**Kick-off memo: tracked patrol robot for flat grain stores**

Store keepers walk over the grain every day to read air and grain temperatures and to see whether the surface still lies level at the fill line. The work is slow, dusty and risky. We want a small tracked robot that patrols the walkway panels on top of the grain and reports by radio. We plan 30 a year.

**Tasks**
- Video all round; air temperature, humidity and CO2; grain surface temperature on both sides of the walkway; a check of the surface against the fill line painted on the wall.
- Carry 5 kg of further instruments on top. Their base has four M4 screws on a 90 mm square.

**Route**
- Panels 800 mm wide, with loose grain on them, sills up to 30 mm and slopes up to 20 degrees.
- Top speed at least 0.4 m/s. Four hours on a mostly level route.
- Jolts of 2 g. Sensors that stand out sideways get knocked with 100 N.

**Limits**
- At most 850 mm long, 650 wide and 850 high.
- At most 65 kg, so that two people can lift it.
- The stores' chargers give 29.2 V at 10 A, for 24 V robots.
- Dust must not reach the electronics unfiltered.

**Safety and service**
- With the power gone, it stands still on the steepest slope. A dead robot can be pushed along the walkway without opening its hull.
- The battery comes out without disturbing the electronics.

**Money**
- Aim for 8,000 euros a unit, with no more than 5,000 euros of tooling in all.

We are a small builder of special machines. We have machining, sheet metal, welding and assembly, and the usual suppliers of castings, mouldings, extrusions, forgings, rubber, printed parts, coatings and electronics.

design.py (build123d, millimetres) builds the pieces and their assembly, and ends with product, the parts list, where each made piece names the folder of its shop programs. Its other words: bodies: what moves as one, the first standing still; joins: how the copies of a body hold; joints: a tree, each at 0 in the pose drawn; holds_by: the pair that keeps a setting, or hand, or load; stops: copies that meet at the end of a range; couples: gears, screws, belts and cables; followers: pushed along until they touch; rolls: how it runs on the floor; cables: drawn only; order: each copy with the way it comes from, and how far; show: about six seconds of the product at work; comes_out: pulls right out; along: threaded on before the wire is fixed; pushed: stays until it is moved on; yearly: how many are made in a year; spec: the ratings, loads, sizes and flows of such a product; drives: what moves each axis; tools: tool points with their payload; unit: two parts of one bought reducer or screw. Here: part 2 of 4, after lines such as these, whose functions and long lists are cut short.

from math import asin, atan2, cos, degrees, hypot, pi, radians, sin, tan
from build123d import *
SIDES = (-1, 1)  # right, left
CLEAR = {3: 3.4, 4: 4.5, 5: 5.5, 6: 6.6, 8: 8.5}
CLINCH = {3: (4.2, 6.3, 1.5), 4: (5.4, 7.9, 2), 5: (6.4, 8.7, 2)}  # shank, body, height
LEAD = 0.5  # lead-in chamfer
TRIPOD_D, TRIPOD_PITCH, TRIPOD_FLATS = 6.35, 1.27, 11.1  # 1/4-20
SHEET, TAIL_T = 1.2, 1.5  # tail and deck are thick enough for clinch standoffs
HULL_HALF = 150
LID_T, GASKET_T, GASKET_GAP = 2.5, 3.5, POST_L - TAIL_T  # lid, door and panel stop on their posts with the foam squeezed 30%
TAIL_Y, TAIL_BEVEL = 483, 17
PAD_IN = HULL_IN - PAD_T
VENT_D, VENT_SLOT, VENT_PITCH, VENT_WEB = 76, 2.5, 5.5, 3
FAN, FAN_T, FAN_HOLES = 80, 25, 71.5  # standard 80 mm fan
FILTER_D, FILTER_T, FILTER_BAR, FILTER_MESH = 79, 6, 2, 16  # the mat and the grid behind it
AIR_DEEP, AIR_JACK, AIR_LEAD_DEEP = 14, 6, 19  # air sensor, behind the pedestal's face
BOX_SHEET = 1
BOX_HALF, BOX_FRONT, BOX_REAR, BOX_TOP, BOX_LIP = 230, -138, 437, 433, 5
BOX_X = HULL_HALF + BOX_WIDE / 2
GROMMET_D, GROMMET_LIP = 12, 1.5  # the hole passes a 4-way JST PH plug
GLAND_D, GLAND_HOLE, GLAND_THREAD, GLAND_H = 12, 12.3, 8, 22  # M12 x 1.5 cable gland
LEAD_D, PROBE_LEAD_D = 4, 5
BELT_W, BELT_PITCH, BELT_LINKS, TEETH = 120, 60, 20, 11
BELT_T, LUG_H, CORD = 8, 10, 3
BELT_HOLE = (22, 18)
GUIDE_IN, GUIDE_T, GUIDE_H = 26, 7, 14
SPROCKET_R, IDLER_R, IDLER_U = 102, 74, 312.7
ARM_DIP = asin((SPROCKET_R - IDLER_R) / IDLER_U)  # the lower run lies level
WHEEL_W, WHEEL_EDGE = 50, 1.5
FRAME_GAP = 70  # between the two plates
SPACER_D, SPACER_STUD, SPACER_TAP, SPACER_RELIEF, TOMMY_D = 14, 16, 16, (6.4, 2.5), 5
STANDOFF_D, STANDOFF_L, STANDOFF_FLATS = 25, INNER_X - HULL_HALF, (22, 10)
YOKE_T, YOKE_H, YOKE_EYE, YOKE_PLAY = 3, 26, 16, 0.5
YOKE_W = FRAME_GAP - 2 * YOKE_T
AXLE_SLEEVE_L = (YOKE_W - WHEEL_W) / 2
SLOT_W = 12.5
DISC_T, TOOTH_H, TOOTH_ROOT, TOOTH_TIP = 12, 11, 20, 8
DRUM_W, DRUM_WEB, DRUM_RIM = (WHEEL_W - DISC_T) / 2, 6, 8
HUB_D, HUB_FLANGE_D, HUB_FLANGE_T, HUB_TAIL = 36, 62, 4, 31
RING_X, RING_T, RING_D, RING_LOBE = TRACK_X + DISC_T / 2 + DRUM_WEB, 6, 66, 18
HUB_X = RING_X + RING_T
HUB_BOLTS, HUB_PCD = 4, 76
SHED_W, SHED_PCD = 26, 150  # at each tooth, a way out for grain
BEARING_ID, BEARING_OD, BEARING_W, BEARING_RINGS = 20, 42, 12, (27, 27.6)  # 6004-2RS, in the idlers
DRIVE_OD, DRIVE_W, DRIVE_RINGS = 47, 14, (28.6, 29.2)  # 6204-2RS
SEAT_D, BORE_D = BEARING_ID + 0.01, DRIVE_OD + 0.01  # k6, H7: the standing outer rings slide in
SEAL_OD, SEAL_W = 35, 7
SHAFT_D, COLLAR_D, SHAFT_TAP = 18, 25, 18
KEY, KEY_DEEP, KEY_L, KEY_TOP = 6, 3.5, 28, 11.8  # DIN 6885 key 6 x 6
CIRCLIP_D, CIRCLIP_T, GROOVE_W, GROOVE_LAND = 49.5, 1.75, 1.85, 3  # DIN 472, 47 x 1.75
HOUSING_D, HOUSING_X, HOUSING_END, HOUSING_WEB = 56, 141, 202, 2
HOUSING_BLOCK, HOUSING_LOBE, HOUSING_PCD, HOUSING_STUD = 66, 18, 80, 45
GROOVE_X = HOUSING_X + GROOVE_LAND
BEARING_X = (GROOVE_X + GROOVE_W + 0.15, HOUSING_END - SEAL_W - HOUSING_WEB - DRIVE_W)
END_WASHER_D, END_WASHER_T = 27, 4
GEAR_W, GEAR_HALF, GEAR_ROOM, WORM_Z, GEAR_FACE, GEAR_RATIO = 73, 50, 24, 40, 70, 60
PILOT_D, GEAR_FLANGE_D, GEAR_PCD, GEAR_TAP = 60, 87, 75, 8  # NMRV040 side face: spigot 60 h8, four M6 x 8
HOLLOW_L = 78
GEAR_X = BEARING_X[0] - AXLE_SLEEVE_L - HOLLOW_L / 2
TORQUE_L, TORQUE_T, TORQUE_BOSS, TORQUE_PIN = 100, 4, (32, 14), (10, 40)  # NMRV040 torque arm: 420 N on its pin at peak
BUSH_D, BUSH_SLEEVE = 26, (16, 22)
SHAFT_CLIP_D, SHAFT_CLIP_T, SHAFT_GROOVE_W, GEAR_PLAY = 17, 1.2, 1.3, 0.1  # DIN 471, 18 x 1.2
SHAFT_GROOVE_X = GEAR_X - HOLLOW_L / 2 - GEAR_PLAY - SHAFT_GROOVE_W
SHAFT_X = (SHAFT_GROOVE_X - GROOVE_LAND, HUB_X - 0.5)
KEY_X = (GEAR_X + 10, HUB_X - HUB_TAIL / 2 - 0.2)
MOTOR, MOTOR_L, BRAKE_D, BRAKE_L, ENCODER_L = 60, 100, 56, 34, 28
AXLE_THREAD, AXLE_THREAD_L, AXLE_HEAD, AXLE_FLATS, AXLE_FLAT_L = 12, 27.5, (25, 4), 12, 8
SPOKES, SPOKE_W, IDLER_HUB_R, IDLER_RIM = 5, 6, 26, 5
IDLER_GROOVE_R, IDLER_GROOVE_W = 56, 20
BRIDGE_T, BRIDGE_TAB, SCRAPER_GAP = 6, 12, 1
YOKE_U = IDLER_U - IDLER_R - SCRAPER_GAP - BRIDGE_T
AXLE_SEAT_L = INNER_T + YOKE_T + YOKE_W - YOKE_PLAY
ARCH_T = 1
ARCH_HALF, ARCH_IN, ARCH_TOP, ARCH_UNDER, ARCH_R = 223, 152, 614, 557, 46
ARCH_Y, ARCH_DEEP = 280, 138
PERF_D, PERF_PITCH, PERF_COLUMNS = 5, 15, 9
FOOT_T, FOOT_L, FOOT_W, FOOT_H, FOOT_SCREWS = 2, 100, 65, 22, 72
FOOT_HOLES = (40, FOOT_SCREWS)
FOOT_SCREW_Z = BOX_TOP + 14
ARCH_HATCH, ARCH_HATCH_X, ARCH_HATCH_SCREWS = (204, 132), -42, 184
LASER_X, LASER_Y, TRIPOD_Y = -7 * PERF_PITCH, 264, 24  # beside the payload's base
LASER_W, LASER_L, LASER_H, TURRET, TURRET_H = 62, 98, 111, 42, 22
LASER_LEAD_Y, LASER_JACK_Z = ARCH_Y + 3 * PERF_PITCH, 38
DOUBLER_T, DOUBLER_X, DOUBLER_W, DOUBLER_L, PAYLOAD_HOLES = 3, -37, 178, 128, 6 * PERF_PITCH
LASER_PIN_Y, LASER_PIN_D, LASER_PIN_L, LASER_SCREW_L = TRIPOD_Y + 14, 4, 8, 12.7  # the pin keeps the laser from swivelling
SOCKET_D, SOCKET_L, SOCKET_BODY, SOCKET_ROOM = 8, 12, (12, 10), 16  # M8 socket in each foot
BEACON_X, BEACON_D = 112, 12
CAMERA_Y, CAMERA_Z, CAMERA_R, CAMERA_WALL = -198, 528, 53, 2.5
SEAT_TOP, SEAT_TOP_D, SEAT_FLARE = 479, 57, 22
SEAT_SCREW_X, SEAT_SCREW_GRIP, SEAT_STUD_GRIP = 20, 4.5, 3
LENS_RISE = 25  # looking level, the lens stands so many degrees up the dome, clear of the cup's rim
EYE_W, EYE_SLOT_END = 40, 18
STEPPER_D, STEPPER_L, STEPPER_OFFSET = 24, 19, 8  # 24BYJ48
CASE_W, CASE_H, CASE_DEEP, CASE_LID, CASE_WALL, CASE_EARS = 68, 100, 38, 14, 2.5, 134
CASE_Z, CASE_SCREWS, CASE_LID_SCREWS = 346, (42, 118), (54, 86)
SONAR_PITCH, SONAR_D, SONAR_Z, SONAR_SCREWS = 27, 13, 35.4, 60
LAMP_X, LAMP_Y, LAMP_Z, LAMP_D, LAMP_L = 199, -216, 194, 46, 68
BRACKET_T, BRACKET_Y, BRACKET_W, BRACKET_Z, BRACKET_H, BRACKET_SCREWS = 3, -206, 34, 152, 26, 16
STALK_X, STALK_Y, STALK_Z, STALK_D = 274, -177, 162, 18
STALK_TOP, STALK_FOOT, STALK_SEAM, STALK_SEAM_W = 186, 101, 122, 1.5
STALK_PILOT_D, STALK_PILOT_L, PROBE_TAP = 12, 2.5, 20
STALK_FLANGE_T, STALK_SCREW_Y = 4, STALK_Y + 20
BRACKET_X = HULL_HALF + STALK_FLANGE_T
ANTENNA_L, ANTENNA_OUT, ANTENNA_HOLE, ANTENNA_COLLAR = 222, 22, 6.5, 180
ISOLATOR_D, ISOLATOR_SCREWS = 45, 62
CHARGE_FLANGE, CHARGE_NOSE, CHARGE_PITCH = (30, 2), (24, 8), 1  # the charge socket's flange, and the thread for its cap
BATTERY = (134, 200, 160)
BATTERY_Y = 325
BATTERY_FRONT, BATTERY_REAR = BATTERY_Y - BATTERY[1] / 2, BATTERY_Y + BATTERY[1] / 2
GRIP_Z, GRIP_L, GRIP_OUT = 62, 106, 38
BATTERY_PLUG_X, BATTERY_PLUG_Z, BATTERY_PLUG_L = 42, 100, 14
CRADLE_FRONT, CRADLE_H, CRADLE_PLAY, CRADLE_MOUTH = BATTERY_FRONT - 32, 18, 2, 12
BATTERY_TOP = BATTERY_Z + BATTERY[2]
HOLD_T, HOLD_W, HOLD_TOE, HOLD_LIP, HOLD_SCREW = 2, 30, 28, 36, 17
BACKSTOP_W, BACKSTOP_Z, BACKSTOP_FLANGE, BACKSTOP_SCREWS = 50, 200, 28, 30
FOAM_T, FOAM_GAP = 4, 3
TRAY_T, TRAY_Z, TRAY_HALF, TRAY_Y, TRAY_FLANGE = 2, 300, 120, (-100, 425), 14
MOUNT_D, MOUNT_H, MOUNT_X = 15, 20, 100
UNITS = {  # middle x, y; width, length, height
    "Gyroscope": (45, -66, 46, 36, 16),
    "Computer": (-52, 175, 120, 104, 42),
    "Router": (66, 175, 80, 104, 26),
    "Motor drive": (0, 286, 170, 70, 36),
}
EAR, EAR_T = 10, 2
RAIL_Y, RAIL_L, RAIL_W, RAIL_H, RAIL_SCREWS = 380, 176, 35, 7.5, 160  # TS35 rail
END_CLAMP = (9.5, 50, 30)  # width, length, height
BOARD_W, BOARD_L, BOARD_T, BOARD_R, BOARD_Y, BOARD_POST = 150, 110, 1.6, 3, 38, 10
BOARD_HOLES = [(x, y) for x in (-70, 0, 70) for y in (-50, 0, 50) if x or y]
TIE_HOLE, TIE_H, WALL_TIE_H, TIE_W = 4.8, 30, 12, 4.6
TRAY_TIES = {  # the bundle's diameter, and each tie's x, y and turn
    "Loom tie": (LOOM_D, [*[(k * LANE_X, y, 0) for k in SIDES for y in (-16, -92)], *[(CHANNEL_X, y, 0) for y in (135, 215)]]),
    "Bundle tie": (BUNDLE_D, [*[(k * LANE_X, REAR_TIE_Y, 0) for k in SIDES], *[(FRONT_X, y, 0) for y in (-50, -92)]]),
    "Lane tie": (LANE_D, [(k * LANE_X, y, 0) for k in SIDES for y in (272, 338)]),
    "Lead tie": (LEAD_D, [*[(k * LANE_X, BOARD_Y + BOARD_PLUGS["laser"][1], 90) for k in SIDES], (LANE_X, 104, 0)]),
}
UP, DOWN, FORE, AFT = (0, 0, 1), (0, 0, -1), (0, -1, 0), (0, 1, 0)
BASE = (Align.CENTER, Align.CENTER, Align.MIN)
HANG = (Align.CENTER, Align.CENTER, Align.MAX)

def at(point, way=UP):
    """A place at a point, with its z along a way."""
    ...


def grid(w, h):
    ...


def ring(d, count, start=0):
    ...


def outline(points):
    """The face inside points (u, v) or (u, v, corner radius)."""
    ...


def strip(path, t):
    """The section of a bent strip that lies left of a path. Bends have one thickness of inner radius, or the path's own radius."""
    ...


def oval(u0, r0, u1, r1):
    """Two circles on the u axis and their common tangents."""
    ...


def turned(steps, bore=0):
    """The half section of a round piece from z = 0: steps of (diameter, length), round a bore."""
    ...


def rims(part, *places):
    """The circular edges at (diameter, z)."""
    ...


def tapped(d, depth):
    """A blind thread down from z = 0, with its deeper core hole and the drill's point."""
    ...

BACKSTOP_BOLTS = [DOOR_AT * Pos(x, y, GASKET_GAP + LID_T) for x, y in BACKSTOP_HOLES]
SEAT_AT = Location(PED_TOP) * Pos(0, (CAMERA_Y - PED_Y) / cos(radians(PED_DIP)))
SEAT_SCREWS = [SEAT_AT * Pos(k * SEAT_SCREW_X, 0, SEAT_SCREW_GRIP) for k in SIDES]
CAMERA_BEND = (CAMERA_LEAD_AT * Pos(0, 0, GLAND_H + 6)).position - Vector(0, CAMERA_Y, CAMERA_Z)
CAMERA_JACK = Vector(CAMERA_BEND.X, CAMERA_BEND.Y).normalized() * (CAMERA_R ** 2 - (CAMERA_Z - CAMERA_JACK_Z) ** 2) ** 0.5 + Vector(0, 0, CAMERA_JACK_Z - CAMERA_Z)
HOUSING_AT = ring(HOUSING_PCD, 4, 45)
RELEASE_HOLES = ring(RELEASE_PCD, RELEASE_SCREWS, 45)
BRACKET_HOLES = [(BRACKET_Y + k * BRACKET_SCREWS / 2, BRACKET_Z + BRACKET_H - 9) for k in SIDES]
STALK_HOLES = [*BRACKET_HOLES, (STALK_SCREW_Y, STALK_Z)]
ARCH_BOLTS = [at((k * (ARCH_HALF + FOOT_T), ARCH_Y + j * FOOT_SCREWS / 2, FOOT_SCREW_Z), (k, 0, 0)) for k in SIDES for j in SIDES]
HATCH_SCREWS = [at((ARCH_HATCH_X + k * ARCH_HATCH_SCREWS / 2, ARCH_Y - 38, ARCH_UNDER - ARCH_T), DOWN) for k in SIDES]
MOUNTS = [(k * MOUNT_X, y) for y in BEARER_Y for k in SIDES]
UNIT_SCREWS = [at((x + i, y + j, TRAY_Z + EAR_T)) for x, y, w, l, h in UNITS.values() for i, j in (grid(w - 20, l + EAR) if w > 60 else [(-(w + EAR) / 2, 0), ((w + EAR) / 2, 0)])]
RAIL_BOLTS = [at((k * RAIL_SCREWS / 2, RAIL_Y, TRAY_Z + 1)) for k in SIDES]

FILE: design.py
def yoke_arm(start):
    return outline([(start, -YOKE_H / 2), (YOKE_EYE, -YOKE_H / 2, 5), (YOKE_EYE, YOKE_H / 2, 5), (start, YOKE_H / 2)])


def make_inner_yoke_arm():  # a fork on the axle's flats
    with BuildPart() as p:
        with BuildSketch():
            add(yoke_arm(YOKE_U - IDLER_U))
            with Locations((-BEARING_ID / 2, 0)):
                RectangleRounded(2 * BEARING_ID, SLOT_W, 2, align=(Align.MIN, Align.CENTER), mode=Mode.SUBTRACT)
        extrude(amount=YOKE_T)
    return p.part


def make_outer_yoke_arm():  # goes over the axle's thread and the bridge's tab
    with BuildPart() as p:
        with BuildSketch():
            add(yoke_arm(YOKE_U - IDLER_U - BRIDGE_T))
            with Locations((YOKE_PLAY / 2, 0)):
                Circle((AXLE_THREAD + YOKE_PLAY) / 2, mode=Mode.SUBTRACT)
            with Locations((YOKE_U - IDLER_U + (BRIDGE_T - YOKE_PLAY) / 2, 0)):
                Rectangle(BRIDGE_T + YOKE_PLAY, BRIDGE_TAB + YOKE_PLAY, mode=Mode.SUBTRACT)
        extrude(amount=YOKE_T)
    return p.part


def make_yoke_bridge():  # takes the tension screw and scrapes the wheel
    with BuildPart() as p:
        with BuildSketch():
            Rectangle(YOKE_W - YOKE_PLAY, YOKE_H, align=(Align.MIN, Align.CENTER))
            Rectangle(YOKE_W + YOKE_T - YOKE_PLAY, BRIDGE_TAB, align=(Align.MIN, Align.CENTER))
        extrude(amount=BRIDGE_T)
    return p.part


def make_track_standoff():
    with BuildPart() as p:
        revolve(turned([(STANDOFF_D, STANDOFF_L)], 8), Axis.Z)
        chamfer(rims(p, (STANDOFF_D, 0), (STANDOFF_D, STANDOFF_L)), LEAD)
        with Locations(*[(0, k * (STANDOFF_FLATS[0] + STANDOFF_D) / 2, STANDOFF_L) for k in SIDES]):  # for a spanner
            Box(STANDOFF_D, STANDOFF_D, STANDOFF_FLATS[1], align=HANG, mode=Mode.SUBTRACT)
    return p.part


def make_track_spacer():
    with BuildPart() as p:
        revolve(turned([(SPACER_D, FRAME_GAP), SPACER_RELIEF, (8, SPACER_STUD - SPACER_RELIEF[1])]), Axis.Z)
        chamfer(rims(p, (SPACER_D, 0), (SPACER_D, FRAME_GAP)), LEAD)
        chamfer(rims(p, (8, FRAME_GAP + SPACER_STUD)), 0.9)
        with Locations(at((0, 0, 0), DOWN)):
            add(tapped(8, SPACER_TAP), mode=Mode.SUBTRACT)
        with Locations(at((0, 0, FRAME_GAP / 2), (1, 0, 0))):  # for a tommy bar
            Hole(TOMMY_D / 2, SPACER_D)
    return p.part


def lobed(d, pcd, lobe, start, blend):
    """A disc with four lobes that end round a bolt circle."""
    with BuildSketch() as s:
        Circle(d / 2)
        with PolarLocations(0, 2, start, 180):
            SlotCenterToCenter(pcd, lobe)
        fillet([v for v in s.vertices() if abs(hypot(v.X, v.Y) - d / 2) < 0.01 and abs(v.Y) > 1], blend)
    return s.sketch


def housing_block():
    return lobed(HOUSING_BLOCK, HOUSING_PCD, HOUSING_LOBE, 45, 10)


def make_bearing_housing():  # its block fills the gap between the wall and the inner plate
    length = HOUSING_END - HOUSING_X
    with BuildPart() as p:
        Cylinder(HOUSING_D / 2, length, align=BASE)
        extrude(Plane.XY.offset(HULL_HALF - HOUSING_X) * housing_block(), STANDOFF_L)
        revolve(turned([(BORE_D, length - SEAL_W - HOUSING_WEB), (32, HOUSING_WEB), (SEAL_OD, SEAL_W)]), Axis.Z, mode=Mode.SUBTRACT)
        with Locations((0, 0, GROOVE_X - HOUSING_X)):
            Cylinder(CIRCLIP_D / 2, GROOVE_W, align=BASE, mode=Mode.SUBTRACT)
        chamfer(rims(p, (HOUSING_D, 0), (BORE_D, 0), (HOUSING_D, length), (SEAL_OD, length)), LEAD)
        with Locations(*HOUSING_AT):
            Hole(CLEAR[8] / 2)
    return p.part


def make_drive_shaft():
    x = [SHAFT_X[0], BEARING_X[0] - AXLE_SLEEVE_L + 1, BEARING_X[0] + DRIVE_W, BEARING_X[1], HUB_X - HUB_TAIL, SHAFT_X[1]]
    z = [v - SHAFT_X[0] for v in x]
    sizes = [SHAFT_D - 0.03, SEAT_D, COLLAR_D, SEAT_D, SHAFT_D - 0.03]
    with BuildPart() as p:
        revolve(turned([(d, b - a) for d, a, b in zip(sizes, z, z[1:])]), Axis.Z)
        chamfer(rims(p, (sizes[0], 0), (sizes[0], z[5])), LEAD)
        chamfer(rims(p, (SEAT_D, z[1]), (SEAT_D, z[4])), 0.3)
        with Locations((0, 0, z[5])):
            add(tapped(8, SHAFT_TAP), mode=Mode.SUBTRACT)
        with Locations((0, 0, SHAFT_GROOVE_X - SHAFT_X[0])):
            add(make_ring(SHAFT_CLIP_D, SEAT_D, SHAFT_GROOVE_W), mode=Mode.SUBTRACT)
        with BuildSketch(Plane.YZ.offset(SHAFT_D / 2 - KEY_DEEP)):
            with Locations(*[(0, v - SHAFT_X[0]) for v in KEY_X]):
                SlotOverall(KEY_L, KEY, rotation=90)
        extrude(amount=KEY, mode=Mode.SUBTRACT)
    return p.part


def make_sprocket_hub():
    length, recess = HUB_TAIL + HUB_FLANGE_T, END_WASHER_D + 1
    with BuildPart() as p:
        revolve(turned([(HUB_D - 0.1, HUB_TAIL), (HUB_FLANGE_D, HUB_FLANGE_T)], SHAFT_D), Axis.Z)
        with Locations((0, 0, length)):
            Hole(recess / 2, HUB_FLANGE_T)
        chamfer(rims(p, (HUB_D - 0.1, 0), (HUB_FLANGE_D, HUB_TAIL), (HUB_FLANGE_D, length), (recess, length)), LEAD)
        chamfer(rims(p, (SHAFT_D, 0), (SHAFT_D, HUB_TAIL)), 0.3)
        Box(KEY_TOP, KEY + 0.03, HUB_TAIL, align=(Align.MIN, Align.CENTER, Align.MIN), mode=Mode.SUBTRACT)
        with Locations(*RELEASE_HOLES):
            Hole(CLEAR[6] / 2)
    return p.part


def make_drive_ring():  # bolted to the sprocket; the hub's release screws go into it
    with BuildPart() as p:
        with BuildSketch():
            add(lobed(RING_D, HUB_PCD, RING_LOBE, 0, 4))
            Circle(HUB_D / 2 + 0.25, mode=Mode.SUBTRACT)
            with Locations(*ring(HUB_PCD, HUB_BOLTS)):
                Circle(CLEAR[6] / 2, mode=Mode.SUBTRACT)
            with Locations(*RELEASE_HOLES):
                Circle(3, mode=Mode.SUBTRACT)
        extrude(amount=RING_T)
    return p.part


def wheel_holes():
    """Pilot, bolt holes and the openings that let grain fall out of the sprocket."""
    with BuildSketch() as s:
        Circle(HUB_D / 2)
        with Locations(*ring(HUB_PCD, HUB_BOLTS)):
            Circle(CLEAR[6] / 2)
        with Locations(*ring(SHED_PCD, TEETH, 180)):
            Circle(SHED_W / 2)
    return s.sketch


def make_sprocket_disc():
    root, tip = SPROCKET_R, SPROCKET_R + TOOTH_H
    foot = (root ** 2 - (TOOTH_ROOT / 2) ** 2) ** 0.5
    with BuildPart() as p:
        with BuildSketch() as s:
            Circle(root)
            with PolarLocations(0, TEETH, 180):
                add(outline([(foot, -TOOTH_ROOT / 2), (tip, -TOOTH_TIP / 2, 2), (tip, TOOTH_TIP / 2, 2), (foot, TOOTH_ROOT / 2)]))
            fillet([v for v in s.vertices() if abs(hypot(v.X, v.Y) - root) < 0.01 and abs(v.Y) > 1], 4.5)
            add(wheel_holes(), mode=Mode.SUBTRACT)
        extrude(amount=DISC_T / 2, both=True)
    return p.part


def make_sprocket_drum():
    with BuildPart() as p:
        Cylinder(SPROCKET_R, DRUM_W, align=BASE)
        with Locations((0, 0, DRUM_WEB)):
            Cylinder(SPROCKET_R - DRUM_RIM, DRUM_W, align=BASE, mode=Mode.SUBTRACT)
        chamfer(rims(p, (2 * SPROCKET_R, DRUM_W)), WHEEL_EDGE)
        extrude(wheel_holes(), DRUM_WEB, mode=Mode.SUBTRACT)
        with PolarLocations(SHED_PCD / 2, TEETH, 180):  # the rim is open where grain comes up through the belt
            Box(SPROCKET_R, SHED_W, DRUM_W, align=(Align.MIN, Align.CENTER, Align.MIN), mode=Mode.SUBTRACT)
    return p.part


def make_end_washer():
    with BuildPart() as p:
        revolve(turned([(END_WASHER_D, END_WASHER_T)], 8.5), Axis.Z)
        chamfer(rims(p, (END_WASHER_D, END_WASHER_T)), 1)
    return p.part


def make_idler_wheel():
    seat = BEARING_OD - 0.02  # N7, still tight at 60 C; the bearings, clamped on the axle, shut the wheel in between their shoulders
    with BuildPart() as p:
        Cylinder(IDLER_R, WHEEL_W, align=BASE)
        revolve(turned([(seat, BEARING_W), (36, WHEEL_W - 2 * BEARING_W), (seat, BEARING_W)]), Axis.Z, mode=Mode.SUBTRACT)
        chamfer(rims(p, (2 * IDLER_R, 0), (2 * IDLER_R, WHEEL_W)), WHEEL_EDGE)
        chamfer(rims(p, (seat, 0), (seat, WHEEL_W)), LEAD)
        with BuildSketch(Plane.XY.offset(WHEEL_W / 2)):  # leads grain from the belt's holes into the windows
            Circle(IDLER_R + 1)
            Circle(IDLER_GROOVE_R, mode=Mode.SUBTRACT)
        extrude(amount=IDLER_GROOVE_W / 2, both=True, mode=Mode.SUBTRACT)
        extrude(idler_windows(), WHEEL_W, mode=Mode.SUBTRACT)
    return p.part


def idler_windows():  # grain falls out between the spokes
    with BuildSketch() as s:
        Circle(IDLER_R - IDLER_RIM)
        Circle(IDLER_HUB_R, mode=Mode.SUBTRACT)
        with PolarLocations(IDLER_R / 2, SPOKES):
            Rectangle(IDLER_R, SPOKE_W, mode=Mode.SUBTRACT)
        fillet(s.vertices(), 9)
    return s.sketch


def make_idler_axle():  # a bolt: its nut clamps both plates, the yoke and the inner rings against its head
    d, (head, high) = BEARING_ID - 0.02, AXLE_HEAD
    with BuildPart() as p:
        revolve(turned([AXLE_HEAD, (d, AXLE_SEAT_L), (AXLE_THREAD, AXLE_THREAD_L)]), Axis.Z)
        chamfer(rims(p, (head, 0), (d, high + AXLE_SEAT_L)), LEAD)
        chamfer(rims(p, (AXLE_THREAD, high + AXLE_SEAT_L + AXLE_THREAD_L)), 1.2)
        with Locations(*[(0, k * (AXLE_FLATS + d) / 2, high) for k in SIDES]):
            Box(d, d, AXLE_FLAT_L, align=BASE, mode=Mode.SUBTRACT)
    return p.part


def make_axle_sleeve():  # on each side of the idler, and between the gearbox and its bearing
    with BuildPart() as p:
        revolve(turned([(COLLAR_D + 1, AXLE_SLEEVE_L)], BEARING_ID + 0.25), Axis.Z)
    return p.part


def make_bearing_spacer():  # between the idler's inner rings
    with BuildPart() as p:
        revolve(turned([(COLLAR_D, WHEEL_W - 2 * BEARING_W)], BEARING_ID + 0.25), Axis.Z)
    return p.part


def belt_place(s):
    """The place on the belt's inner face, s along its cord from the front: x points outward."""
    big, small = SPROCKET_R + CORD, IDLER_R + CORD
    wrap, run = big * (pi / 2 + ARM_DIP), IDLER_U * cos(ARM_DIP)
    if abs(s) <= wrap:
        angle, u, r, along = pi - abs(s) / big, 0, SPROCKET_R, 0
    elif abs(s) <= wrap + run:
        angle, u, r, along = pi / 2 - ARM_DIP, 0, SPROCKET_R, abs(s) - wrap
    else:
        angle, u, r, along = pi / 2 - ARM_DIP - (abs(s) - wrap - run) / small, IDLER_U, IDLER_R, 0
    side = 1 if s >= 0 else -1
    return Location((u + r * cos(angle) + along * sin(angle), side * (r * sin(angle) - along * cos(angle))), side * degrees(angle))


def make_track():
    holes = [belt_place(i * BELT_PITCH) for i in range(-BELT_LINKS // 2, BELT_LINKS // 2)]
    bars = [belt_place((i + 0.5) * BELT_PITCH) for i in range(-BELT_LINKS // 2, BELT_LINKS // 2)]
    tread = lambda root, tip: outline([(BELT_T - 1, -root / 2), (BELT_T + LUG_H, -tip / 2), (BELT_T + LUG_H, tip / 2), (BELT_T - 1, root / 2)])
    guide = outline([(2, -13), (2, 13), (-GUIDE_H, 4), (-GUIDE_H, -4)])
    with BuildPart() as p:
        with BuildSketch():
            add(oval(0, SPROCKET_R + BELT_T, IDLER_U, IDLER_R + BELT_T))
            add(oval(0, SPROCKET_R, IDLER_U, IDLER_R), mode=Mode.SUBTRACT)
        extrude(amount=BELT_W / 2, both=True)
        with BuildSketch(), Locations(*bars):
            add(tread(14, 8))
        extrude(amount=BELT_W / 2, both=True)
        for k in SIDES:
            with BuildSketch(Plane.XY.offset(k * BELT_W / 2)), Locations(*holes):
                add(tread(18, 12))
            extrude(amount=-k * 36)
            with BuildSketch(Plane.XY.offset(k * GUIDE_IN)), Locations(*bars):
                add(guide)
            extrude(amount=k * GUIDE_T)
        with Locations(*holes):
            Box(2 * BELT_T + 2, *BELT_HOLE, mode=Mode.SUBTRACT)
    return p.part


# ---------------------------------------------------------------- arch

ARCH_ROOF = 2 * (ARCH_HALF - ARCH_R)


def arch_place(s):
    """The place on the arch's skin, s along it from the middle of its top."""
    side, s = (1 if s >= 0 else -1), abs(s)
    angle = min(max(s - ARCH_ROOF / 2, 0) / ARCH_R, pi / 2)
    x = min(s, ARCH_ROOF / 2) + ARCH_R * sin(angle)
    z = ARCH_TOP - ARCH_R * (1 - cos(angle)) - max(s - ARCH_ROOF / 2 - ARCH_R * pi / 2, 0)
    return Location((side * x, 0, z), (0, side * degrees(angle), 0))


def make_arch_skin():
    rows = [arch_place(i * PERF_PITCH) for i in range(-23, 24)]
    holes = [r * Pos(0, (j - PERF_COLUMNS // 2) * PERF_PITCH) for r in rows for j in range(PERF_COLUMNS)]
    free = lambda q: not (abs(q.X - LASER_X) < LASER_W / 2 and abs(q.Y + ARCH_Y - LASER_Y) < LASER_L / 2) and hypot(q.X - BEACON_X, q.Y) > BEACON_D + 2
    with BuildPart() as p:
        extrude(Plane.XZ * strip([(ARCH_HALF, BOX_TOP), (ARCH_HALF, ARCH_TOP, ARCH_R), (-ARCH_HALF, ARCH_TOP, ARCH_R), (-ARCH_HALF, BOX_TOP)], ARCH_T), ARCH_DEEP / 2, both=True)
        with Locations((0, 0, BOX_TOP)):  # clears the feet
            Box(3 * ARCH_HALF, FOOT_L + 1, 2 * FOOT_T + 0.5, align=BASE, mode=Mode.SUBTRACT)
        with Locations(*[h for h in holes if free(h.position)]):
            Hole(PERF_D / 2, 2)
        with Locations(*[Pos(0, -ARCH_Y) * b for b in ARCH_BOLTS]):
            Hole(CLINCH[5][0] / 2, 5)
        with Locations((LASER_X, LASER_Y + TRIPOD_Y - ARCH_Y, ARCH_TOP)):  # 1/4-20 tripod screw
            Hole(CLEAR[6] / 2, 2)
        with Locations((LASER_X, LASER_Y + LASER_PIN_Y - ARCH_Y, ARCH_TOP)):
            Hole(PERF_D / 2, 2)
        with Locations((BEACON_X, 0, ARCH_TOP)):
            Hole(BEACON_D / 2 + 0.1, 2)
        with Locations((LASER_X, LASER_LEAD_Y - ARCH_Y, ARCH_TOP)):
            Hole(GLAND_HOLE / 2, 2)
    return p.part


def make_arch_doubler():  # welded under the roof, from face to face; carries the laser and the payload
    with BuildPart() as p:
        with BuildSketch():
            with Locations((DOUBLER_X, 0)):
                RectangleRounded(DOUBLER_W, DOUBLER_L, 4)
            with Locations((LASER_X, LASER_Y + TRIPOD_Y - ARCH_Y)):
                Circle(CLEAR[6] / 2, mode=Mode.SUBTRACT)
            with Locations((LASER_X, LASER_Y + LASER_PIN_Y - ARCH_Y)):
                Circle(LASER_PIN_D / 2 - 0.01, mode=Mode.SUBTRACT)
            with Locations((LASER_X, LASER_LEAD_Y - ARCH_Y)):  # room for the gland's nut
                Circle(GLAND_D + 1, mode=Mode.SUBTRACT)
            with Locations(*grid(PAYLOAD_HOLES, PAYLOAD_HOLES)):
                Circle(2, mode=Mode.SUBTRACT)
        extrude(amount=-DOUBLER_T)
    return p.part


def make_arch_face():
    half, top, r = ARCH_HALF - ARCH_T, ARCH_TOP - ARCH_T, ARCH_R - ARCH_T
    spots = [(i * PERF_PITCH, ARCH_TOP - 12 - j * PERF_PITCH) for i in range(-14, 15) for j in range(12)]
    inside = lambda x, z: (abs(x) > ARCH_IN + 6 or z > ARCH_UNDER + 6) and z > BOX_TOP + 6 and hypot(max(abs(x) - half + r, 0), max(z - top + r, 0)) < r - 6
    with BuildPart() as p:
        with BuildSketch(Plane.XZ):
            add(outline([(half, BOX_TOP), (half, top, r), (-half, top, r), (-half, BOX_TOP), (-ARCH_IN, BOX_TOP), (-ARCH_IN, ARCH_UNDER, ARCH_T), (ARCH_IN, ARCH_UNDER, ARCH_T), (ARCH_IN, BOX_TOP)]))
        extrude(amount=ARCH_T / 2, both=True)
        with Locations(*[at((x, 0, z), FORE) for x, z in spots if inside(x, z)]):
            Hole(PERF_D / 2, 2)
    return p.part


def make_arch_liner():
    with BuildPart() as p:
        extrude(Plane.XZ * strip([(-ARCH_IN, BOX_TOP), (-ARCH_IN, ARCH_UNDER), (ARCH_IN, ARCH_UNDER), (ARCH_IN, BOX_TOP)], ARCH_T), ARCH_DEEP / 2 - ARCH_T, both=True)
        with BuildSketch(Plane.XY.offset(ARCH_UNDER)), Locations((ARCH_HATCH_X, 0)):  # reaches the laser's screw, the gland's nut and the plugs
            RectangleRounded(ARCH_HATCH[0] - 40, ARCH_HATCH[1] - 16, 8)
        extrude(amount=ARCH_T, mode=Mode.SUBTRACT)
        with Locations(*[Pos(0, -ARCH_Y) * s for s in HATCH_SCREWS]):
            Hole(CLINCH[4][0] / 2, 3)
        with Locations((BEACON_X, 0, ARCH_UNDER)):  # for the beacon's socket spanner
            Hole(13, 3)
    return p.part


def make_arch_hatch():
    with BuildPart() as p:
        with BuildSketch(Plane.XY.offset(ARCH_UNDER)):
            with Locations((ARCH_HATCH_X, 0)):
                RectangleRounded(*ARCH_HATCH, 6)
        extrude(amount=-ARCH_T)
        with Locations(*[Pos(0, -ARCH_Y) * s for s in HATCH_SCREWS]):
            Hole(CLEAR[4] / 2, 3)
    return p.part


def make_arch_foot():
    out = ARCH_HALF + FOOT_T - BOX_X
    with BuildPart() as p:
        extrude(Plane.XZ * strip([(out - FOOT_W, 0), (out, 0), (out, FOOT_H)], FOOT_T), FOOT_L / 2, both=True)
        with BuildSketch(), Locations(*grid(*FOOT_HOLES)):  # slots take up the welded arch's width
            SlotOverall(CLEAR[4] + 3, CLEAR[4])
        extrude(amount=FOOT_T, mode=Mode.SUBTRACT)
        Hole(SOCKET_D / 2 + 0.1, 4)
        with Locations(*[at((out, j * FOOT_SCREWS / 2, FOOT_SCREW_Z - BOX_TOP), (1, 0, 0)) for j in SIDES]):
            Hole(CLEAR[5] / 2, 4)
    return p.part


# ---------------------------------------------------------------- fittings

def make_camera_seat():
    """The flared foot that stands the camera upright on the pedestal's sloping top."""
    slope = Plane(Pos(0, -CAMERA_Y, -SEAT_TOP) * SEAT_AT)
    with BuildPart() as p:
        Cone(SEAT_TOP_D / 2 + 20 * tan(radians(SEAT_FLARE)), SEAT_TOP_D / 2, 20, align=HANG)
        split(bisect_by=slope, keep=Keep.TOP)
        with Locations(*[Pos(0, -CAMERA_Y, -SEAT_TOP) * s for s in SEAT_SCREWS]):
            CounterBoreHole(CLEAR[4] / 2, 4.2, 0, 20)
        Hole(CLEAR[6] / 2)
        with BuildSketch(Plane.XY.offset(-SEAT_STUD_GRIP)):  # holds the head of the screw that the camera is spun onto
            RegularPolygon(TRIPOD_FLATS / 2 + 0.15, 6, major_radius=False)
        extrude(amount=-20, mode=Mode.SUBTRACT)
    return p.part


def make_lamp_bracket():
    reach = LAMP_X - BRACKET_X
    with BuildPart() as p:
        extrude(Plane.XZ * strip([(0, BRACKET_H), (0, -BRACKET_T), (reach + 12, -BRACKET_T)], BRACKET_T), BRACKET_W / 2, both=True)
        with Locations((reach, 0)):
            Hole(CLEAR[6] / 2, 4)
        with Locations(*[at((0, y - BRACKET_Y, z - BRACKET_Z), (1, 0, 0)) for y, z in BRACKET_HOLES]):
            Hole(CLEAR[5] / 2, 4)
    return p.part


def make_stalk_flange():  # lies under the lamp bracket; three screws fix the probe's aim
    front, rear, low, high = BRACKET_Y - BRACKET_W / 2, STALK_SCREW_Y + 8, BRACKET_Z - BRACKET_T, BRACKET_Z + BRACKET_H
    with BuildPart() as p:
        with BuildSketch(Plane.YZ):
            add(outline([(front, low, 2), (rear, low, 6), (rear, high, 6), (front, high, 2)]))
            with Locations(*STALK_HOLES):
                Circle(CLEAR[5] / 2, mode=Mode.SUBTRACT)
            with Locations((STALK_Y, STALK_Z)):
                Circle(STALK_PILOT_D / 2 + 0.1, mode=Mode.SUBTRACT)
        extrude(amount=STALK_FLANGE_T)
    return p.part


def make_stalk_arm():
    length, pilot = STALK_X - BRACKET_X - STALK_D / 2, (STALK_PILOT_D - 0.1, STALK_PILOT_L)
    with BuildPart() as p:
        revolve(turned([pilot, (STALK_D, length), pilot]), Axis.Z)
        chamfer(rims(p, (STALK_D, STALK_PILOT_L), (STALK_D, STALK_PILOT_L + length)), 2)
    return p.part


def make_stalk_sleeve():
    length = STALK_TOP - STALK_FOOT
    with BuildPart() as p:
        revolve(turned([(STALK_D, length)], 7), Axis.Z)
        chamfer(rims(p, (STALK_D, length)), 2.5)
        chamfer(rims(p, (STALK_D, 0)), LEAD)
        with Locations((0, 0, STALK_SEAM - STALK_FOOT)):
            add(make_ring(STALK_D - 1, STALK_D + 1, STALK_SEAM_W), mode=Mode.SUBTRACT)
        revolve(turned([(12, PROBE_TAP), (11, 5)]), Axis.Z, mode=Mode.SUBTRACT)  # M12 x 1 for the probe
        with Locations(at((-STALK_D / 2, 0, STALK_Z - STALK_FOOT), (1, 0, 0))):  # seat for the arm
            Hole(STALK_PILOT_D / 2, STALK_PILOT_L + 0.2)
    return p.part


def make_battery_cradle():  # runs out to the door's sill
    half = BATTERY[0] / 2 + CRADLE_PLAY + SHEET
    with BuildPart() as p:
        extrude(Plane.XZ.offset(-TAIL_Y) * strip([(-half, CRADLE_H), (-half, 0), (half, 0), (half, CRADLE_H)], SHEET), TAIL_Y - CRADLE_FRONT, dir=FORE)
        chamfer(p.edges().filter_by(Axis.X).group_by(Axis.Z)[-1].group_by(Axis.Y)[-1], CRADLE_MOUTH)
        with BuildSketch(), Locations((0, BATTERY_Y + 20)):
            RectangleRounded(BATTERY[0] - 44, BATTERY[1] - 20, 20)
        extrude(amount=SHEET, mode=Mode.SUBTRACT)
        with Locations((0, BATTERY_FRONT - HOLD_SCREW)):
            Hole(CLINCH[5][0] / 2, 4)
    return p.part


def make_battery_bracket():  # the battery slides in under its lip
    top = BATTERY[2] + FOAM_GAP
    with BuildPart() as p:
        extrude(Plane.YZ * strip([(-HOLD_LIP, top), (0, top), (0, 0), (HOLD_TOE, 0)], HOLD_T), HOLD_W / 2, both=True)
        with BuildSketch(), Locations((0, HOLD_SCREW)):
            SlotOverall(CLEAR[5] + 3, CLEAR[5], rotation=90)
        extrude(amount=HOLD_T, mode=Mode.SUBTRACT)
    return p.part


def make_backstop():  # on the door: holds the battery forward and down, and comes away with the door
    door, face, top = TAIL_Y + GASKET_GAP, BATTERY_REAR + FOAM_GAP, BATTERY_TOP + FOAM_GAP
    with BuildPart() as p:
        extrude(Plane.YZ * strip([(BATTERY_REAR - HOLD_LIP, top), (face, top), (face, BACKSTOP_Z), (door, BACKSTOP_Z), (door, BACKSTOP_Z + BACKSTOP_FLANGE)], HOLD_T), BACKSTOP_W / 2, both=True)
        with Locations(*BACKSTOP_BOLTS):
            Hole(CLINCH[4][0] / 2, 6)
    return p.part

def make_electronics_tray():
    section = strip([(TRAY_HALF, TRAY_Z - TRAY_FLANGE), (TRAY_HALF, TRAY_Z), (-TRAY_HALF, TRAY_Z), (-TRAY_HALF, TRAY_Z - TRAY_FLANGE)], TRAY_T)
    with BuildPart() as p:
        extrude(Plane.XZ.offset(-sum(TRAY_Y) / 2) * section, (TRAY_Y[1] - TRAY_Y[0]) / 2, both=True)
        with Locations(*[(x, y, TRAY_Z) for x, y in MOUNTS]):
            Hole(CLEAR[4] / 2, 4)
        with Locations(*UNIT_SCREWS, *RAIL_BOLTS):
            Hole(CLINCH[4][0] / 2, 6)
        with Locations(*[(x, BOARD_Y + y, TRAY_Z) for x, y in BOARD_HOLES]):
            Hole(CLINCH[3][0] / 2, 4)
        with Locations(*[(x, y, TRAY_Z) for _, spots in TRAY_TIES.values() for x, y, _ in spots]):
            Hole(TIE_HOLE / 2, 4)
        with BuildSketch(Plane.XY.offset(TRAY_Z)):  # air reaches the undersides of the board and the larger units
            with Locations((0, BOARD_Y)):
                RectangleRounded(BOARD_W - 30, BOARD_L - 30, 10)
            for x, y, w, l, _ in UNITS.values():
                if w > 60:
                    with Locations((x, y)):
                        RectangleRounded(w - 36, l - 20, 10)
        extrude(amount=-TRAY_T, mode=Mode.SUBTRACT)
    return p.part


def make_controller_board():
    with BuildPart() as p:
        with BuildSketch():
            RectangleRounded(BOARD_W, BOARD_L, BOARD_R)
            with Locations(*BOARD_HOLES):
                Circle(1.6, mode=Mode.SUBTRACT)
        extrude(amount=BOARD_T)
    return p.part


# ---------------------------------------------------------------- bought units

def make_gear_case():  # NMRV040 worm gearbox, mounted on the drive shaft
    with BuildPart() as p:
        with BuildSketch(Plane.YZ):
            add(outline([(-GEAR_HALF, -GEAR_HALF, 12), (GEAR_HALF, -GEAR_HALF, 12), (GEAR_HALF, WORM_Z + 31, 8), (-GEAR_HALF, WORM_Z + 31, 8)]))
        extrude(amount=GEAR_W / 2 - 5, both=True)
        Cylinder(GEAR_FLANGE_D / 2, GEAR_W, rotation=(0, 90, 0))
        Cylinder(PILOT_D / 2, HOLLOW_L, rotation=(0, 90, 0))
        with Locations(at((0, GEAR_HALF, WORM_Z), AFT)):
            Cylinder(26, GEAR_FACE - GEAR_HALF, align=BASE)
        with Locations((0, GEAR_FACE - 4, WORM_Z)):
            Box(MOTOR + 4, 8, MOTOR + 4)
        Cylinder(35, GEAR_ROOM, rotation=(0, 90, 0), mode=Mode.SUBTRACT)
        Cylinder(15.05, HOLLOW_L, rotation=(0, 90, 0), mode=Mode.SUBTRACT)
        with Locations(at((0, -GEAR_HALF + 6, WORM_Z), AFT)):
            Cylinder(9.05, GEAR_FACE + GEAR_HALF, align=BASE, mode=Mode.SUBTRACT)
        for k in SIDES:
            with Locations(at((k * HOLLOW_L / 2, 0, 0), (k, 0, 0))):
                Hole(20, 1.5)
            with Locations(*[at((k * GEAR_W / 2, y, z), (k, 0, 0)) for y, z in ring(GEAR_PCD, 4, 45)]):
                Hole(3, GEAR_TAP + 2)
    return p.part


def make_torque_arm():
    boss, wide = TORQUE_BOSS
    with BuildPart() as p:
        extrude(oval(0, GEAR_FLANGE_D / 2, TORQUE_L, boss / 2), TORQUE_T)
        with Locations((TORQUE_L, 0, PAD_IN - BUSH_SLEEVE[1] / 2 - GEAR_X - GEAR_W / 2)):
            Cylinder(boss / 2, wide)
            Hole(BUSH_D / 2)
        Hole(PILOT_D / 2 + 0.1)
        with Locations(*ring(GEAR_PCD, 4, 45)):
            Hole(CLEAR[6] / 2)
    return p.part


def make_torque_bush():  # rubber, bonded to a steel sleeve that the nut clamps
    sleeve, length = BUSH_SLEEVE
    end = (sleeve, (length - TORQUE_BOSS[1]) / 2)
    with BuildPart() as p:
        revolve(turned([end, (BUSH_D, TORQUE_BOSS[1]), end], TORQUE_PIN[0] + 0.2), Axis.Z)
    return p.part


def make_worm_wheel():  # with the hollow output shaft, whose shoulders lie between the gearbox's own bearings
    with BuildPart() as p:
        Cylinder(15, HOLLOW_L)
        Cylinder(19, GEAR_ROOM - 0.1)
        Cylinder(WORM_Z - 9.3, 18)
        Hole(SHAFT_D / 2)
        Box(KEY_TOP, KEY + 0.03, HOLLOW_L, align=(Align.MIN, Align.CENTER, Align.CENTER), mode=Mode.SUBTRACT)
    return p.part


def make_worm():
    with BuildPart() as p:
        Cylinder(9, GEAR_FACE + GEAR_HALF - 8, align=HANG)
        Hole(7, 28)
    return p.part


def make_motor_stator():  # 60 mm frame
    with BuildPart() as p:
        with BuildSketch() as s:
            Rectangle(MOTOR, MOTOR)
            chamfer(s.vertices(), 7)
        extrude(amount=MOTOR_L)
        with Locations((0, MOTOR / 2, MOTOR_L - 22)):
            Box(20, 20, 24)
        with Locations((0, 0, 14)):
            Cylinder(16.5, MOTOR_L - 28, align=BASE, mode=Mode.SUBTRACT)
        Hole(7.03)
    return p.part


def make_motor_rotor():
    with BuildPart() as p:
        revolve(turned([(14, 43), (32, MOTOR_L - 32), (14, 16 + BRAKE_L), (8, 16)]), Axis.Z)
    return p.part


def make_motor_brake():  # its springs close it when the drive rail drops
    with BuildPart() as p:
        Cylinder(BRAKE_D / 2, BRAKE_L, align=BASE)
        chamfer(rims(p, (BRAKE_D, BRAKE_L)), 1)
        with Locations((0, BRAKE_D / 2 + 1, BRAKE_L / 2)):
            Box(14, 14, 14)
        Hole(7.05)
    return p.part


def make_motor_encoder():
    with BuildPart() as p:
        Cylinder(27, ENCODER_L, align=BASE)
        fillet(rims(p, (54, ENCODER_L)), 4)
        with Locations((0, 29, ENCODER_L / 2)):
            Box(16, 14, 14)
        Hole(7.5, 1.5)
        Hole(4.1, 19)
    return p.part


def make_camera_cup():
    neck = SEAT_TOP - CAMERA_Z
    with BuildPart() as p:
        Sphere(CAMERA_R)
        split(bisect_by=Plane.XY.offset(-0.3), keep=Keep.BOTTOM)
        split(bisect_by=Plane.XY.offset(neck + 2), keep=Keep.TOP)
        with Locations((0, 0, neck)):
            Cylinder(SEAT_TOP_D / 2, 8, align=BASE)
        add(camera_room(neck + 8), mode=Mode.SUBTRACT)
        extrude(camera_window_shape(), CAMERA_R, mode=Mode.SUBTRACT)
        with Locations((0, 0, neck)):  # 1/4-20 tripod socket
            Hole(TRIPOD_D / 2, 7)
        with Locations(at(CAMERA_JACK, CAMERA_BEND - CAMERA_JACK)):  # supply jack
            Hole(3.5, 8)
    return p.part


def camera_room(floor):
    with BuildPart() as p:
        Sphere(CAMERA_R - CAMERA_WALL)
        split(bisect_by=Plane.XY.offset(floor), keep=Keep.TOP)
    return p.part


def camera_window_shape():
    with BuildSketch(Plane.XZ) as s:
        with Locations((0, -19)):
            SlotOverall(42, 15)
    return s.sketch


def make_camera_window():
    with BuildPart() as p:
        Sphere(CAMERA_R)
        Sphere(CAMERA_R - CAMERA_WALL, mode=Mode.SUBTRACT)
        extrude(camera_window_shape(), CAMERA_R + 1, mode=Mode.INTERSECT)
    return p.part


def make_camera_light():  # link lamp on the foot
    with BuildPart() as p:
        with BuildSketch():
            SlotOverall(8, 3)
        extrude(amount=1)
    return p.part


def make_camera_dome():
    with BuildPart() as p:
        Sphere(CAMERA_R)
        Sphere(CAMERA_R - CAMERA_WALL, mode=Mode.SUBTRACT)
        split(bisect_by=Plane.XY, keep=Keep.TOP)
        with Locations((0, EYE_SLOT_END, 0)):  # slot for the lens
            Box(EYE_W, 2 * CAMERA_R, CAMERA_R, align=(Align.CENTER, Align.MAX, Align.MIN), mode=Mode.SUBTRACT)
        with Locations(*[(k * (EYE_W / 2 + 4), 0, 13.5) for k in SIDES]):  # cradle on the pan shaft
            Box(3, 28, 67)
        with Locations((0, 0, -18.5)):
            Box(EYE_W + 11, 28, 3)
        Sphere(CAMERA_R, mode=Mode.INTERSECT)
        Hole(2.5, 21)
        Cylinder(2.55, EYE_W + 12, rotation=(0, 90, 0), mode=Mode.SUBTRACT)
    return p.part


def make_camera_eye():
    r = CAMERA_R - CAMERA_WALL - 0.4
    sector = outline([(0, 0), *[(-2 * r * cos(radians(a)), 2 * r * sin(radians(a))) for a in (-60, 0, 50, 95)]])
    with BuildPart() as p:
        Sphere(r)
        Sphere(r - 3, mode=Mode.SUBTRACT)
        extrude(Plane.YZ * sector, EYE_W / 2 + 1.5, both=True, mode=Mode.INTERSECT)
        with Locations(at((0, 0, 0), FORE)):  # lens tube
            Cylinder(13, r - 2, align=BASE)
        Cylinder(12, EYE_W + 4.6, rotation=(0, 90, 0))
        with Locations(at((-EYE_W / 2, 0, 0), (-1, 0, 0))):
            Cylinder(2.5, 6, align=BASE)
        with Locations(at((EYE_W / 2 + 2.3, 0, 0), (1, 0, 0))):
            Hole(2.5, 7)
        with Locations(Location((0, -r, 0), (90 + LENS_RISE, 0, 0))):
            CounterBoreHole(4.5, 9, 5, 7)
    return p.part


def make_stepper_case():
    with BuildPart() as p:
        with Locations((0, -STEPPER_OFFSET)):
            Cylinder(STEPPER_D / 2, STEPPER_L, align=HANG)
        Hole(2.55, 6)
    return p.part


def make_stepper_shaft():
    with BuildPart() as p:
        with Locations((0, 0, -5.8)):
            Cylinder(2.5, 12, align=BASE)
    return p.part


LASER_TURRETS = [Location((0, -17, LASER_H)), Location((0, -17, TURRET_H), (180, 0, 0)), Location((0, -LASER_L / 2, 60), (90, 0, 0)), Location((-LASER_W / 2, -21, 62), (0, -90, 0))]


def make_laser_level():  # its pendulum levels the beams inside the case
    with BuildPart() as p:
        with Locations((0, 0, TURRET_H)):
            Box(LASER_W, LASER_L, LASER_H - TURRET_H, align=BASE)
        chamfer(p.edges().filter_by(Axis.Z), 6)
        fillet(p.edges().group_by(Axis.Z)[-1], 3)
        with BuildSketch():  # sole
            RectangleRounded(LASER_W, LASER_L, 8)
        extrude(amount=5)
        with Locations((0, LASER_L / 2 - 19, 0)):  # battery end
            Box(LASER_W - 8, 34, TURRET_H + 1, align=BASE)
        with Locations((0, -LASER_L / 2, 97)):  # keypad
            Box(44, 2, 20)
        with Locations(*[(k * LASER_W / 2, 28, 64) for k in SIDES]):  # battery pack's sides
            Box(3, 26, 70)
        with Locations(*LASER_TURRETS):
            Box(TURRET + 2, TURRET + 2, 3, align=BASE)
            with Locations(*grid(TURRET - 4, TURRET - 4)):
                Box(3, 3, TURRET_H - 4, align=BASE)
            with Locations((0, 0, TURRET_H - 5)):
                Box(TURRET - 1, TURRET - 1, 5, align=BASE)
        with Locations((0, TRIPOD_Y)):  # 1/4-20 tripod socket
            Hole(TRIPOD_D / 2, 8)
        with Locations((0, LASER_PIN_Y)):  # hole for the locating pin
            Hole(LASER_PIN_D / 2 + 0.05, 5)
        with Locations(at((0, LASER_L / 2 - 2, LASER_JACK_Z), AFT)):  # supply jack
            Hole(4, 10)
    return p.part


def make_laser_window():
    with BuildPart() as p:
        with BuildSketch(Plane.XY.offset(3)):
            Rectangle(TURRET - 7.2, TURRET - 7.2)
        extrude(amount=TURRET_H - 8, taper=8)
    return p.part


def make_beacon():
    with BuildPart() as p:
        revolve(turned([(BEACON_D, 14), (BEACON_D + 8, 8)]), Axis.Z)
        fillet(rims(p, (BEACON_D + 8, 22)), 7)
    return p.part


def make_sensor_case():
    with BuildPart() as p:
        with BuildSketch():
            RectangleRounded(CASE_W, CASE_EARS, 4)
        extrude(amount=CASE_WALL)
        with BuildSketch():
            RectangleRounded(CASE_W, CASE_H, 3)
        extrude(amount=CASE_DEEP)
        extrude(Plane.XY.offset(CASE_WALL) * case_room(), CASE_DEEP, mode=Mode.SUBTRACT)
        with Locations(*[(0, k * SONAR_SCREWS / 2) for k in SIDES]):
            Cylinder(4, SONAR_Z, align=BASE)
        with Locations(*[(0, k * SONAR_SCREWS / 2, SONAR_Z) for k in SIDES]):
            Hole(1.15, 11)
        with Locations(*[(x, y, CASE_DEEP) for x, y in grid(*CASE_LID_SCREWS)]):
            Hole(1.5, 9)
        with Locations(*grid(*CASE_SCREWS)):
            Hole(CLEAR[4] / 2, 4)
        Hole(9, 4)
    return p.part


def case_room():
    with BuildSketch() as s:
        Rectangle(CASE_W - 2 * CASE_WALL, CASE_H - 2 * CASE_WALL)
        with Locations(*grid(CASE_LID_SCREWS[0] + 4, CASE_LID_SCREWS[1] + 4)):
            RectangleRounded(14, 14, 5, mode=Mode.SUBTRACT)
    return s.sketch


def make_sensor_lid():
    with BuildPart() as p:
        with BuildSketch():
            RectangleRounded(CASE_W, CASE_H, 3)
        extrude(amount=CASE_LID)
        fillet(p.edges().group_by(Axis.Z)[-1], 1)
        chamfer(p.edges().group_by(Axis.Z)[0], 0.4)
        extrude(case_room(), CASE_LID - CASE_WALL, mode=Mode.SUBTRACT)
        with Locations(*[(x, y, CASE_LID) for x, y in grid(*CASE_LID_SCREWS)]):
            CounterBoreHole(CLEAR[3] / 2, 3.5, 4)
        with Locations(*[(0, k * SONAR_PITCH / 2) for k in SIDES]):
            Hole(SONAR_D / 2)
    return p.part


def make_range_module():
    with BuildPart() as p:
        Box(24, SONAR_SCREWS + 10, 1.6, align=BASE)
        with Locations((0, 0, -3)):
            Box(12, 7, 6)
        with Locations(*[(0, k * SONAR_PITCH / 2) for k in SIDES]):
            Cylinder(8, 13.9, align=BASE)
        with Locations(*[(0, k * SONAR_SCREWS / 2) for k in SIDES]):
            Hole(1.6)
    return p.part


def make_lamp():
    """Its axis is y; the origin is the middle of its face."""
    drop = LAMP_Z - BRACKET_Z
    with BuildPart() as p:
        revolve(Rot(-90, 0, 0) * turned([(LAMP_D, 18), (LAMP_D - 5, 8), *[(LAMP_D - 4, 3), (LAMP_D - 10, 3)][::-1] * 6, (LAMP_D - 16, LAMP_L - 62)]), Axis.Y)
        with Locations(at((0, 0, 0), FORE)):
            Hole(LAMP_D / 2 - 3.5, 4)
        with Locations((0, BRACKET_Y - LAMP_Y, -drop)):
            Cylinder(7, drop - LAMP_D / 2 + 4, align=BASE)
            Cylinder(3, 11, align=HANG)
    return p.part


def make_lamp_lens():
    with BuildPart() as p:
        Cylinder(LAMP_D / 2 - 3.5, 5, align=BASE)
        fillet(rims(p, (LAMP_D - 7, 5)), 1.5)
    return p.part


def make_probe():
    with BuildPart() as p:
        revolve(turned([(6, 9), (12, 30)]), Axis.Z)
        chamfer(rims(p, (6, 0), (12, 9)), 2)
    return p.part


def make_antenna():
    """Its stud lies along y; the rod stands along z."""
    with BuildPart() as p:
        with Locations(at((0, 0, 0), AFT)):
            Cylinder(6, ANTENNA_OUT, align=BASE)
            Cylinder(3.175, 10, align=HANG)
        with Locations((0, ANTENNA_OUT, 0)):
            Sphere(6.8)
            Cylinder(6.2, 36, align=BASE)
            Cone(5.8, 3.8, ANTENNA_L, align=BASE)
        with Locations((0, ANTENNA_OUT, ANTENNA_COLLAR)):
            Cylinder(5.2, 5)
        fillet(p.edges().sort_by(Axis.Z)[-1], 3)
    return p.part


def make_fan():
    with BuildPart() as p:
        with BuildSketch():
            RectangleRounded(FAN, FAN, 4)
            Circle(VENT_D / 2, mode=Mode.SUBTRACT)
            with Locations(*grid(FAN_HOLES, FAN_HOLES)):
                Circle(CLEAR[4] / 2, mode=Mode.SUBTRACT)
        extrude(amount=FAN_T)
        with Locations((0, 0, 3)):
            Cylinder(16, FAN_T - 3, align=BASE)
        with Locations((0, 0, FAN_T - 1.5)), PolarLocations(26, 4, 45):
            Box(28, 4, 3)
        with Locations((0, 0, 12)), PolarLocations(25, 7):
            Box(22, 20, 1.2, rotation=(35, 0, 0))
    return p.part


def make_filter():  # lies between the grille and the housing's grid
    with BuildPart() as p:
        Cylinder(FILTER_D / 2, FILTER_T, align=HANG)
    return p.part


def make_air_sensor():  # a small board with its cell toward the mat
    with BuildPart() as p:
        Box(2 * FILTER_MESH + 10, 2 * AIR_JACK + 10, BOARD_T, align=HANG)
        Box(10, 10, 6.5, align=BASE)
        with Locations((0, 0, -BOARD_T)):
            Box(12, 2 * AIR_JACK, 7, align=HANG)
        with Locations(*[(k * FILTER_MESH, 0) for k in SIDES]):
            Hole(1.6)
    return p.part


def make_battery():  # its handle and its plugs face the door
    with BuildPart() as p:
        Box(*BATTERY, align=BASE)
        fillet(p.edges(), 6)
        with BuildSketch(Plane.YZ), Locations((BATTERY[1] / 2, GRIP_Z)):
            RectangleRounded(2 * GRIP_OUT, GRIP_L, 14)
            RectangleRounded(2 * GRIP_OUT - 16, GRIP_L - 16, 6, mode=Mode.SUBTRACT)
        extrude(amount=10, both=True)
        for k, wide in zip(SIDES, (34, 18)):  # shrouded power plug, charge plug
            with Locations((k * BATTERY_PLUG_X, BATTERY[1] / 2, BATTERY_PLUG_Z)):
                Box(wide, 2 * BATTERY_PLUG_L, 18)
    return p.part


UNIT_PORTS = {  # sockets on top of each unit, from its middle
    "Gyroscope": [(0, 8)],
    "Computer": [(0, -40), (48, 0), (-36, 40), (30, 40)],
    "Router": [(-28, 0), (-28, 40), (-10, 40), (4, 40), (16, 40), (28, 40)],
    "Motor drive": [(-72, -12), (-72, 16), (72, -12), (72, 16), (-2, 24), (30, 24), (20, -24), (-54, -24), (54, -24)],
}


def make_unit(name):  # a flanged electronics unit with its sockets
    _, _, w, l, h = UNITS[name]
    holes = grid(w - 20, l + EAR) if w > 60 else [(k * (w + EAR) / 2, 0) for k in SIDES]
    with BuildPart() as p:
        Box(w, l, h, align=BASE)
        fillet(p.edges().filter_by(Axis.Z), 3)
        Box(*((w - 6, l + 2 * EAR) if w > 60 else (w + 2 * EAR, l - 6)), EAR_T, align=BASE)
        if h > 30:  # cooling ribs
            with Locations((0, 0, h)), GridLocations(8, 0, 9, 1):
                Box(4, l - 44, 10, mode=Mode.SUBTRACT)
        with Locations(*[(x, y, h) for x, y in UNIT_PORTS[name]]):
            Box(10, 12, 6, align=BASE)
        with Locations(*holes):
            Hole(CLEAR[4] / 2, 4)
    return p.part


def make_rail():
    half = RAIL_W / 2
    with BuildPart() as p:
        extrude(Plane.YZ * strip([(-half, RAIL_H - 1), (-12.5, RAIL_H - 1, 0.8), (-12.5, 0, 1.8), (12.5, 0, 1.8), (12.5, RAIL_H - 1, 0.8), (half, RAIL_H - 1)], 1), RAIL_L / 2, both=True)
        with Locations(*[(k * RAIL_SCREWS / 2, 0) for k in SIDES]):
            Hole(CLEAR[4] / 2, 2)
    return p.part


def make_rail_device(w, l, h):  # clips on the TS35 rail
    half, shoulder = RAIL_W / 2, h - 16
    catch = [(half - 2, 0), (half - 2, 12), (half, 12), (half, -1), (half - 0.6, -1), (half + 0.6, -4), (half + 1.5, -4), (half + 1.5, 12), (half + 3.5, 12), (half + 3.5, -3),
             (l / 2, -3), (l / 2, shoulder), (l / 2 - 18, shoulder), (l / 2 - 18, h)]
    section = outline(catch + [(-y, z) for y, z in catch[::-1]])
    with BuildPart() as p:
        extrude(Plane.YZ * section, w / 2, both=True)
    return p.part


def make_end_clamp():
    with BuildPart() as p:
        add(make_rail_device(*END_CLAMP))
        with Locations((0, 0, END_CLAMP[2])):
            Hole(2.8, 8)
    return p.part


def make_stop_button():
    with BuildPart() as p:
        revolve(turned([(20, 30), (22, 14), (30, 4), (16, 9), (40, 12)]), Axis.Z)
        fillet(rims(p, (40, 69)), 8)
    return p.part


def make_panel_socket():
    with BuildPart() as p:
        revolve(turned([(18, 10), (22, 14), (27, 5)]), Axis.Z)
        with Locations((0, 0, 29)):
            Hole(8, 10)
    return p.part


def make_charge_socket():
    with BuildPart() as p:
        revolve(turned([(18, 10), (22, 14), CHARGE_FLANGE, CHARGE_NOSE]), Axis.Z)
        with Locations((0, 0, 24 + CHARGE_FLANGE[1] + CHARGE_NOSE[1])):
            Hole(8, 10)
    return p.part


def make_charge_cap():  # its liner seals on the socket's mouth
    d, deep = CHARGE_NOSE
    with BuildPart() as p:
        Cylinder(CHARGE_FLANGE[0] / 2, deep + 2, align=BASE)
        chamfer(rims(p, (CHARGE_FLANGE[0], deep + 2)), 1)
        Cylinder(d / 2, deep - 1, align=BASE, mode=Mode.SUBTRACT)
    return p.part


def make_arch_socket():
    with BuildPart() as p:
        revolve(turned([SOCKET_BODY, (SOCKET_D, SOCKET_L)]), Axis.Z)
        with Locations((0, 0, SOCKET_BODY[1] + SOCKET_L)):
            Hole(2.75, 6)
    return p.part


def make_isolator():
    with BuildPart() as p:
        Cylinder(ISOLATOR_D / 2 - 0.5, 36, align=HANG)
        with BuildSketch():
            add(oval(0, 26, ISOLATOR_SCREWS / 2, 8))
            mirror(about=Plane.YZ)
        extrude(amount=4)
        Cylinder(17, 12, align=BASE)
        Box(10, 44, 28, align=BASE)
        with Locations(*[(k * ISOLATOR_SCREWS / 2, 0) for k in SIDES]):
            Hole(CLEAR[4] / 2)
    return p.part


def make_rubber_mount():  # M4 stud below, M4 socket above
    with BuildPart() as p:
        Cylinder(MOUNT_D / 2, MOUNT_H, align=BASE)
        Cylinder(2, 8, align=HANG)
        with Locations((0, 0, MOUNT_H)):
            Hole(2, 8)
    return p.part


def make_grommet():  # slit, so it goes round a lead whose plug has passed the hole; the slit lies shut
    with BuildPart() as p:
        revolve(turned([(GROMMET_D + 2, GROMMET_LIP), (GROMMET_D, BOX_SHEET), (GROMMET_D + 4, 2.2)], LEAD_D), Axis.Z)
        chamfer(rims(p, (GROMMET_D + 2, 0)), 1.2)
    return p.part


def make_gland():  # its cap squeezes a sleeve onto a lead of 3 to 6.5
    with BuildPart() as p:
        with BuildSketch():
            RegularPolygon(7.5, 6, major_radius=False)
        extrude(amount=3.5)
        Cylinder(GLAND_D / 2, GLAND_THREAD, align=HANG)
        revolve(Plane.XZ * outline([(0, 0), (GLAND_D / 2, 0), (GLAND_D / 2, 5.5), (8.35, 5.5), (8.35, 16), (GLAND_D / 2, GLAND_H), (0, GLAND_H)]), Axis.Z)
        Hole(PROBE_LEAD_D / 2)
    return p.part


def make_tie(bundle, high, sheet):
    tip, barb = -sheet - 8, TIE_HOLE / 2 + 0.35
    wing = [(0.6, 0), (0.6, tip + 1.8), (barb - 0.8, -sheet), (barb, -sheet), (1, tip)]
    with BuildPart() as p:
        Cylinder(5.5, 1.5, align=BASE)
        Cylinder(TIE_HOLE / 2 - 0.05, sheet - 0.3, align=HANG)
        extrude(Plane.XZ * outline(wing + [(-x, z) for x, z in wing[::-1]]), 1, both=True)
        Box(4, TIE_W, high, align=BASE)
        with Locations(at((0, 0, high), AFT)):
            Cylinder(bundle / 2 + 1.2, TIE_W)
            Hole(bundle / 2)
    return p.part


# ---------------------------------------------------------------- standard parts

def make_screw(d, length, head, high, crown=0):
    """A socket screw; crown rounds a button or pan head."""
    with BuildPart() as p:
        Cylinder(head / 2, high, align=BASE)
        if crown:
            fillet(rims(p, (head, high)), crown)
        Cylinder(d / 2, length, align=HANG)
        with BuildSketch(Plane.XY.offset(high)):
            RegularPolygon(d * 0.32, 6, major_radius=False)
        extrude(amount=-high * 0.55, mode=Mode.SUBTRACT)
    return p.part


def cap_screw(d, length):
    return make_screw(d, length, {6: 10, TRIPOD_D: 9.5, 8: 13}[d], d)


def button_screw(d, length):
    return make_screw(d, length, {4: 7.6, 5: 9.5, 6: 10.5, 8: 14}[d], 0.55 * d, 0.45 * d)
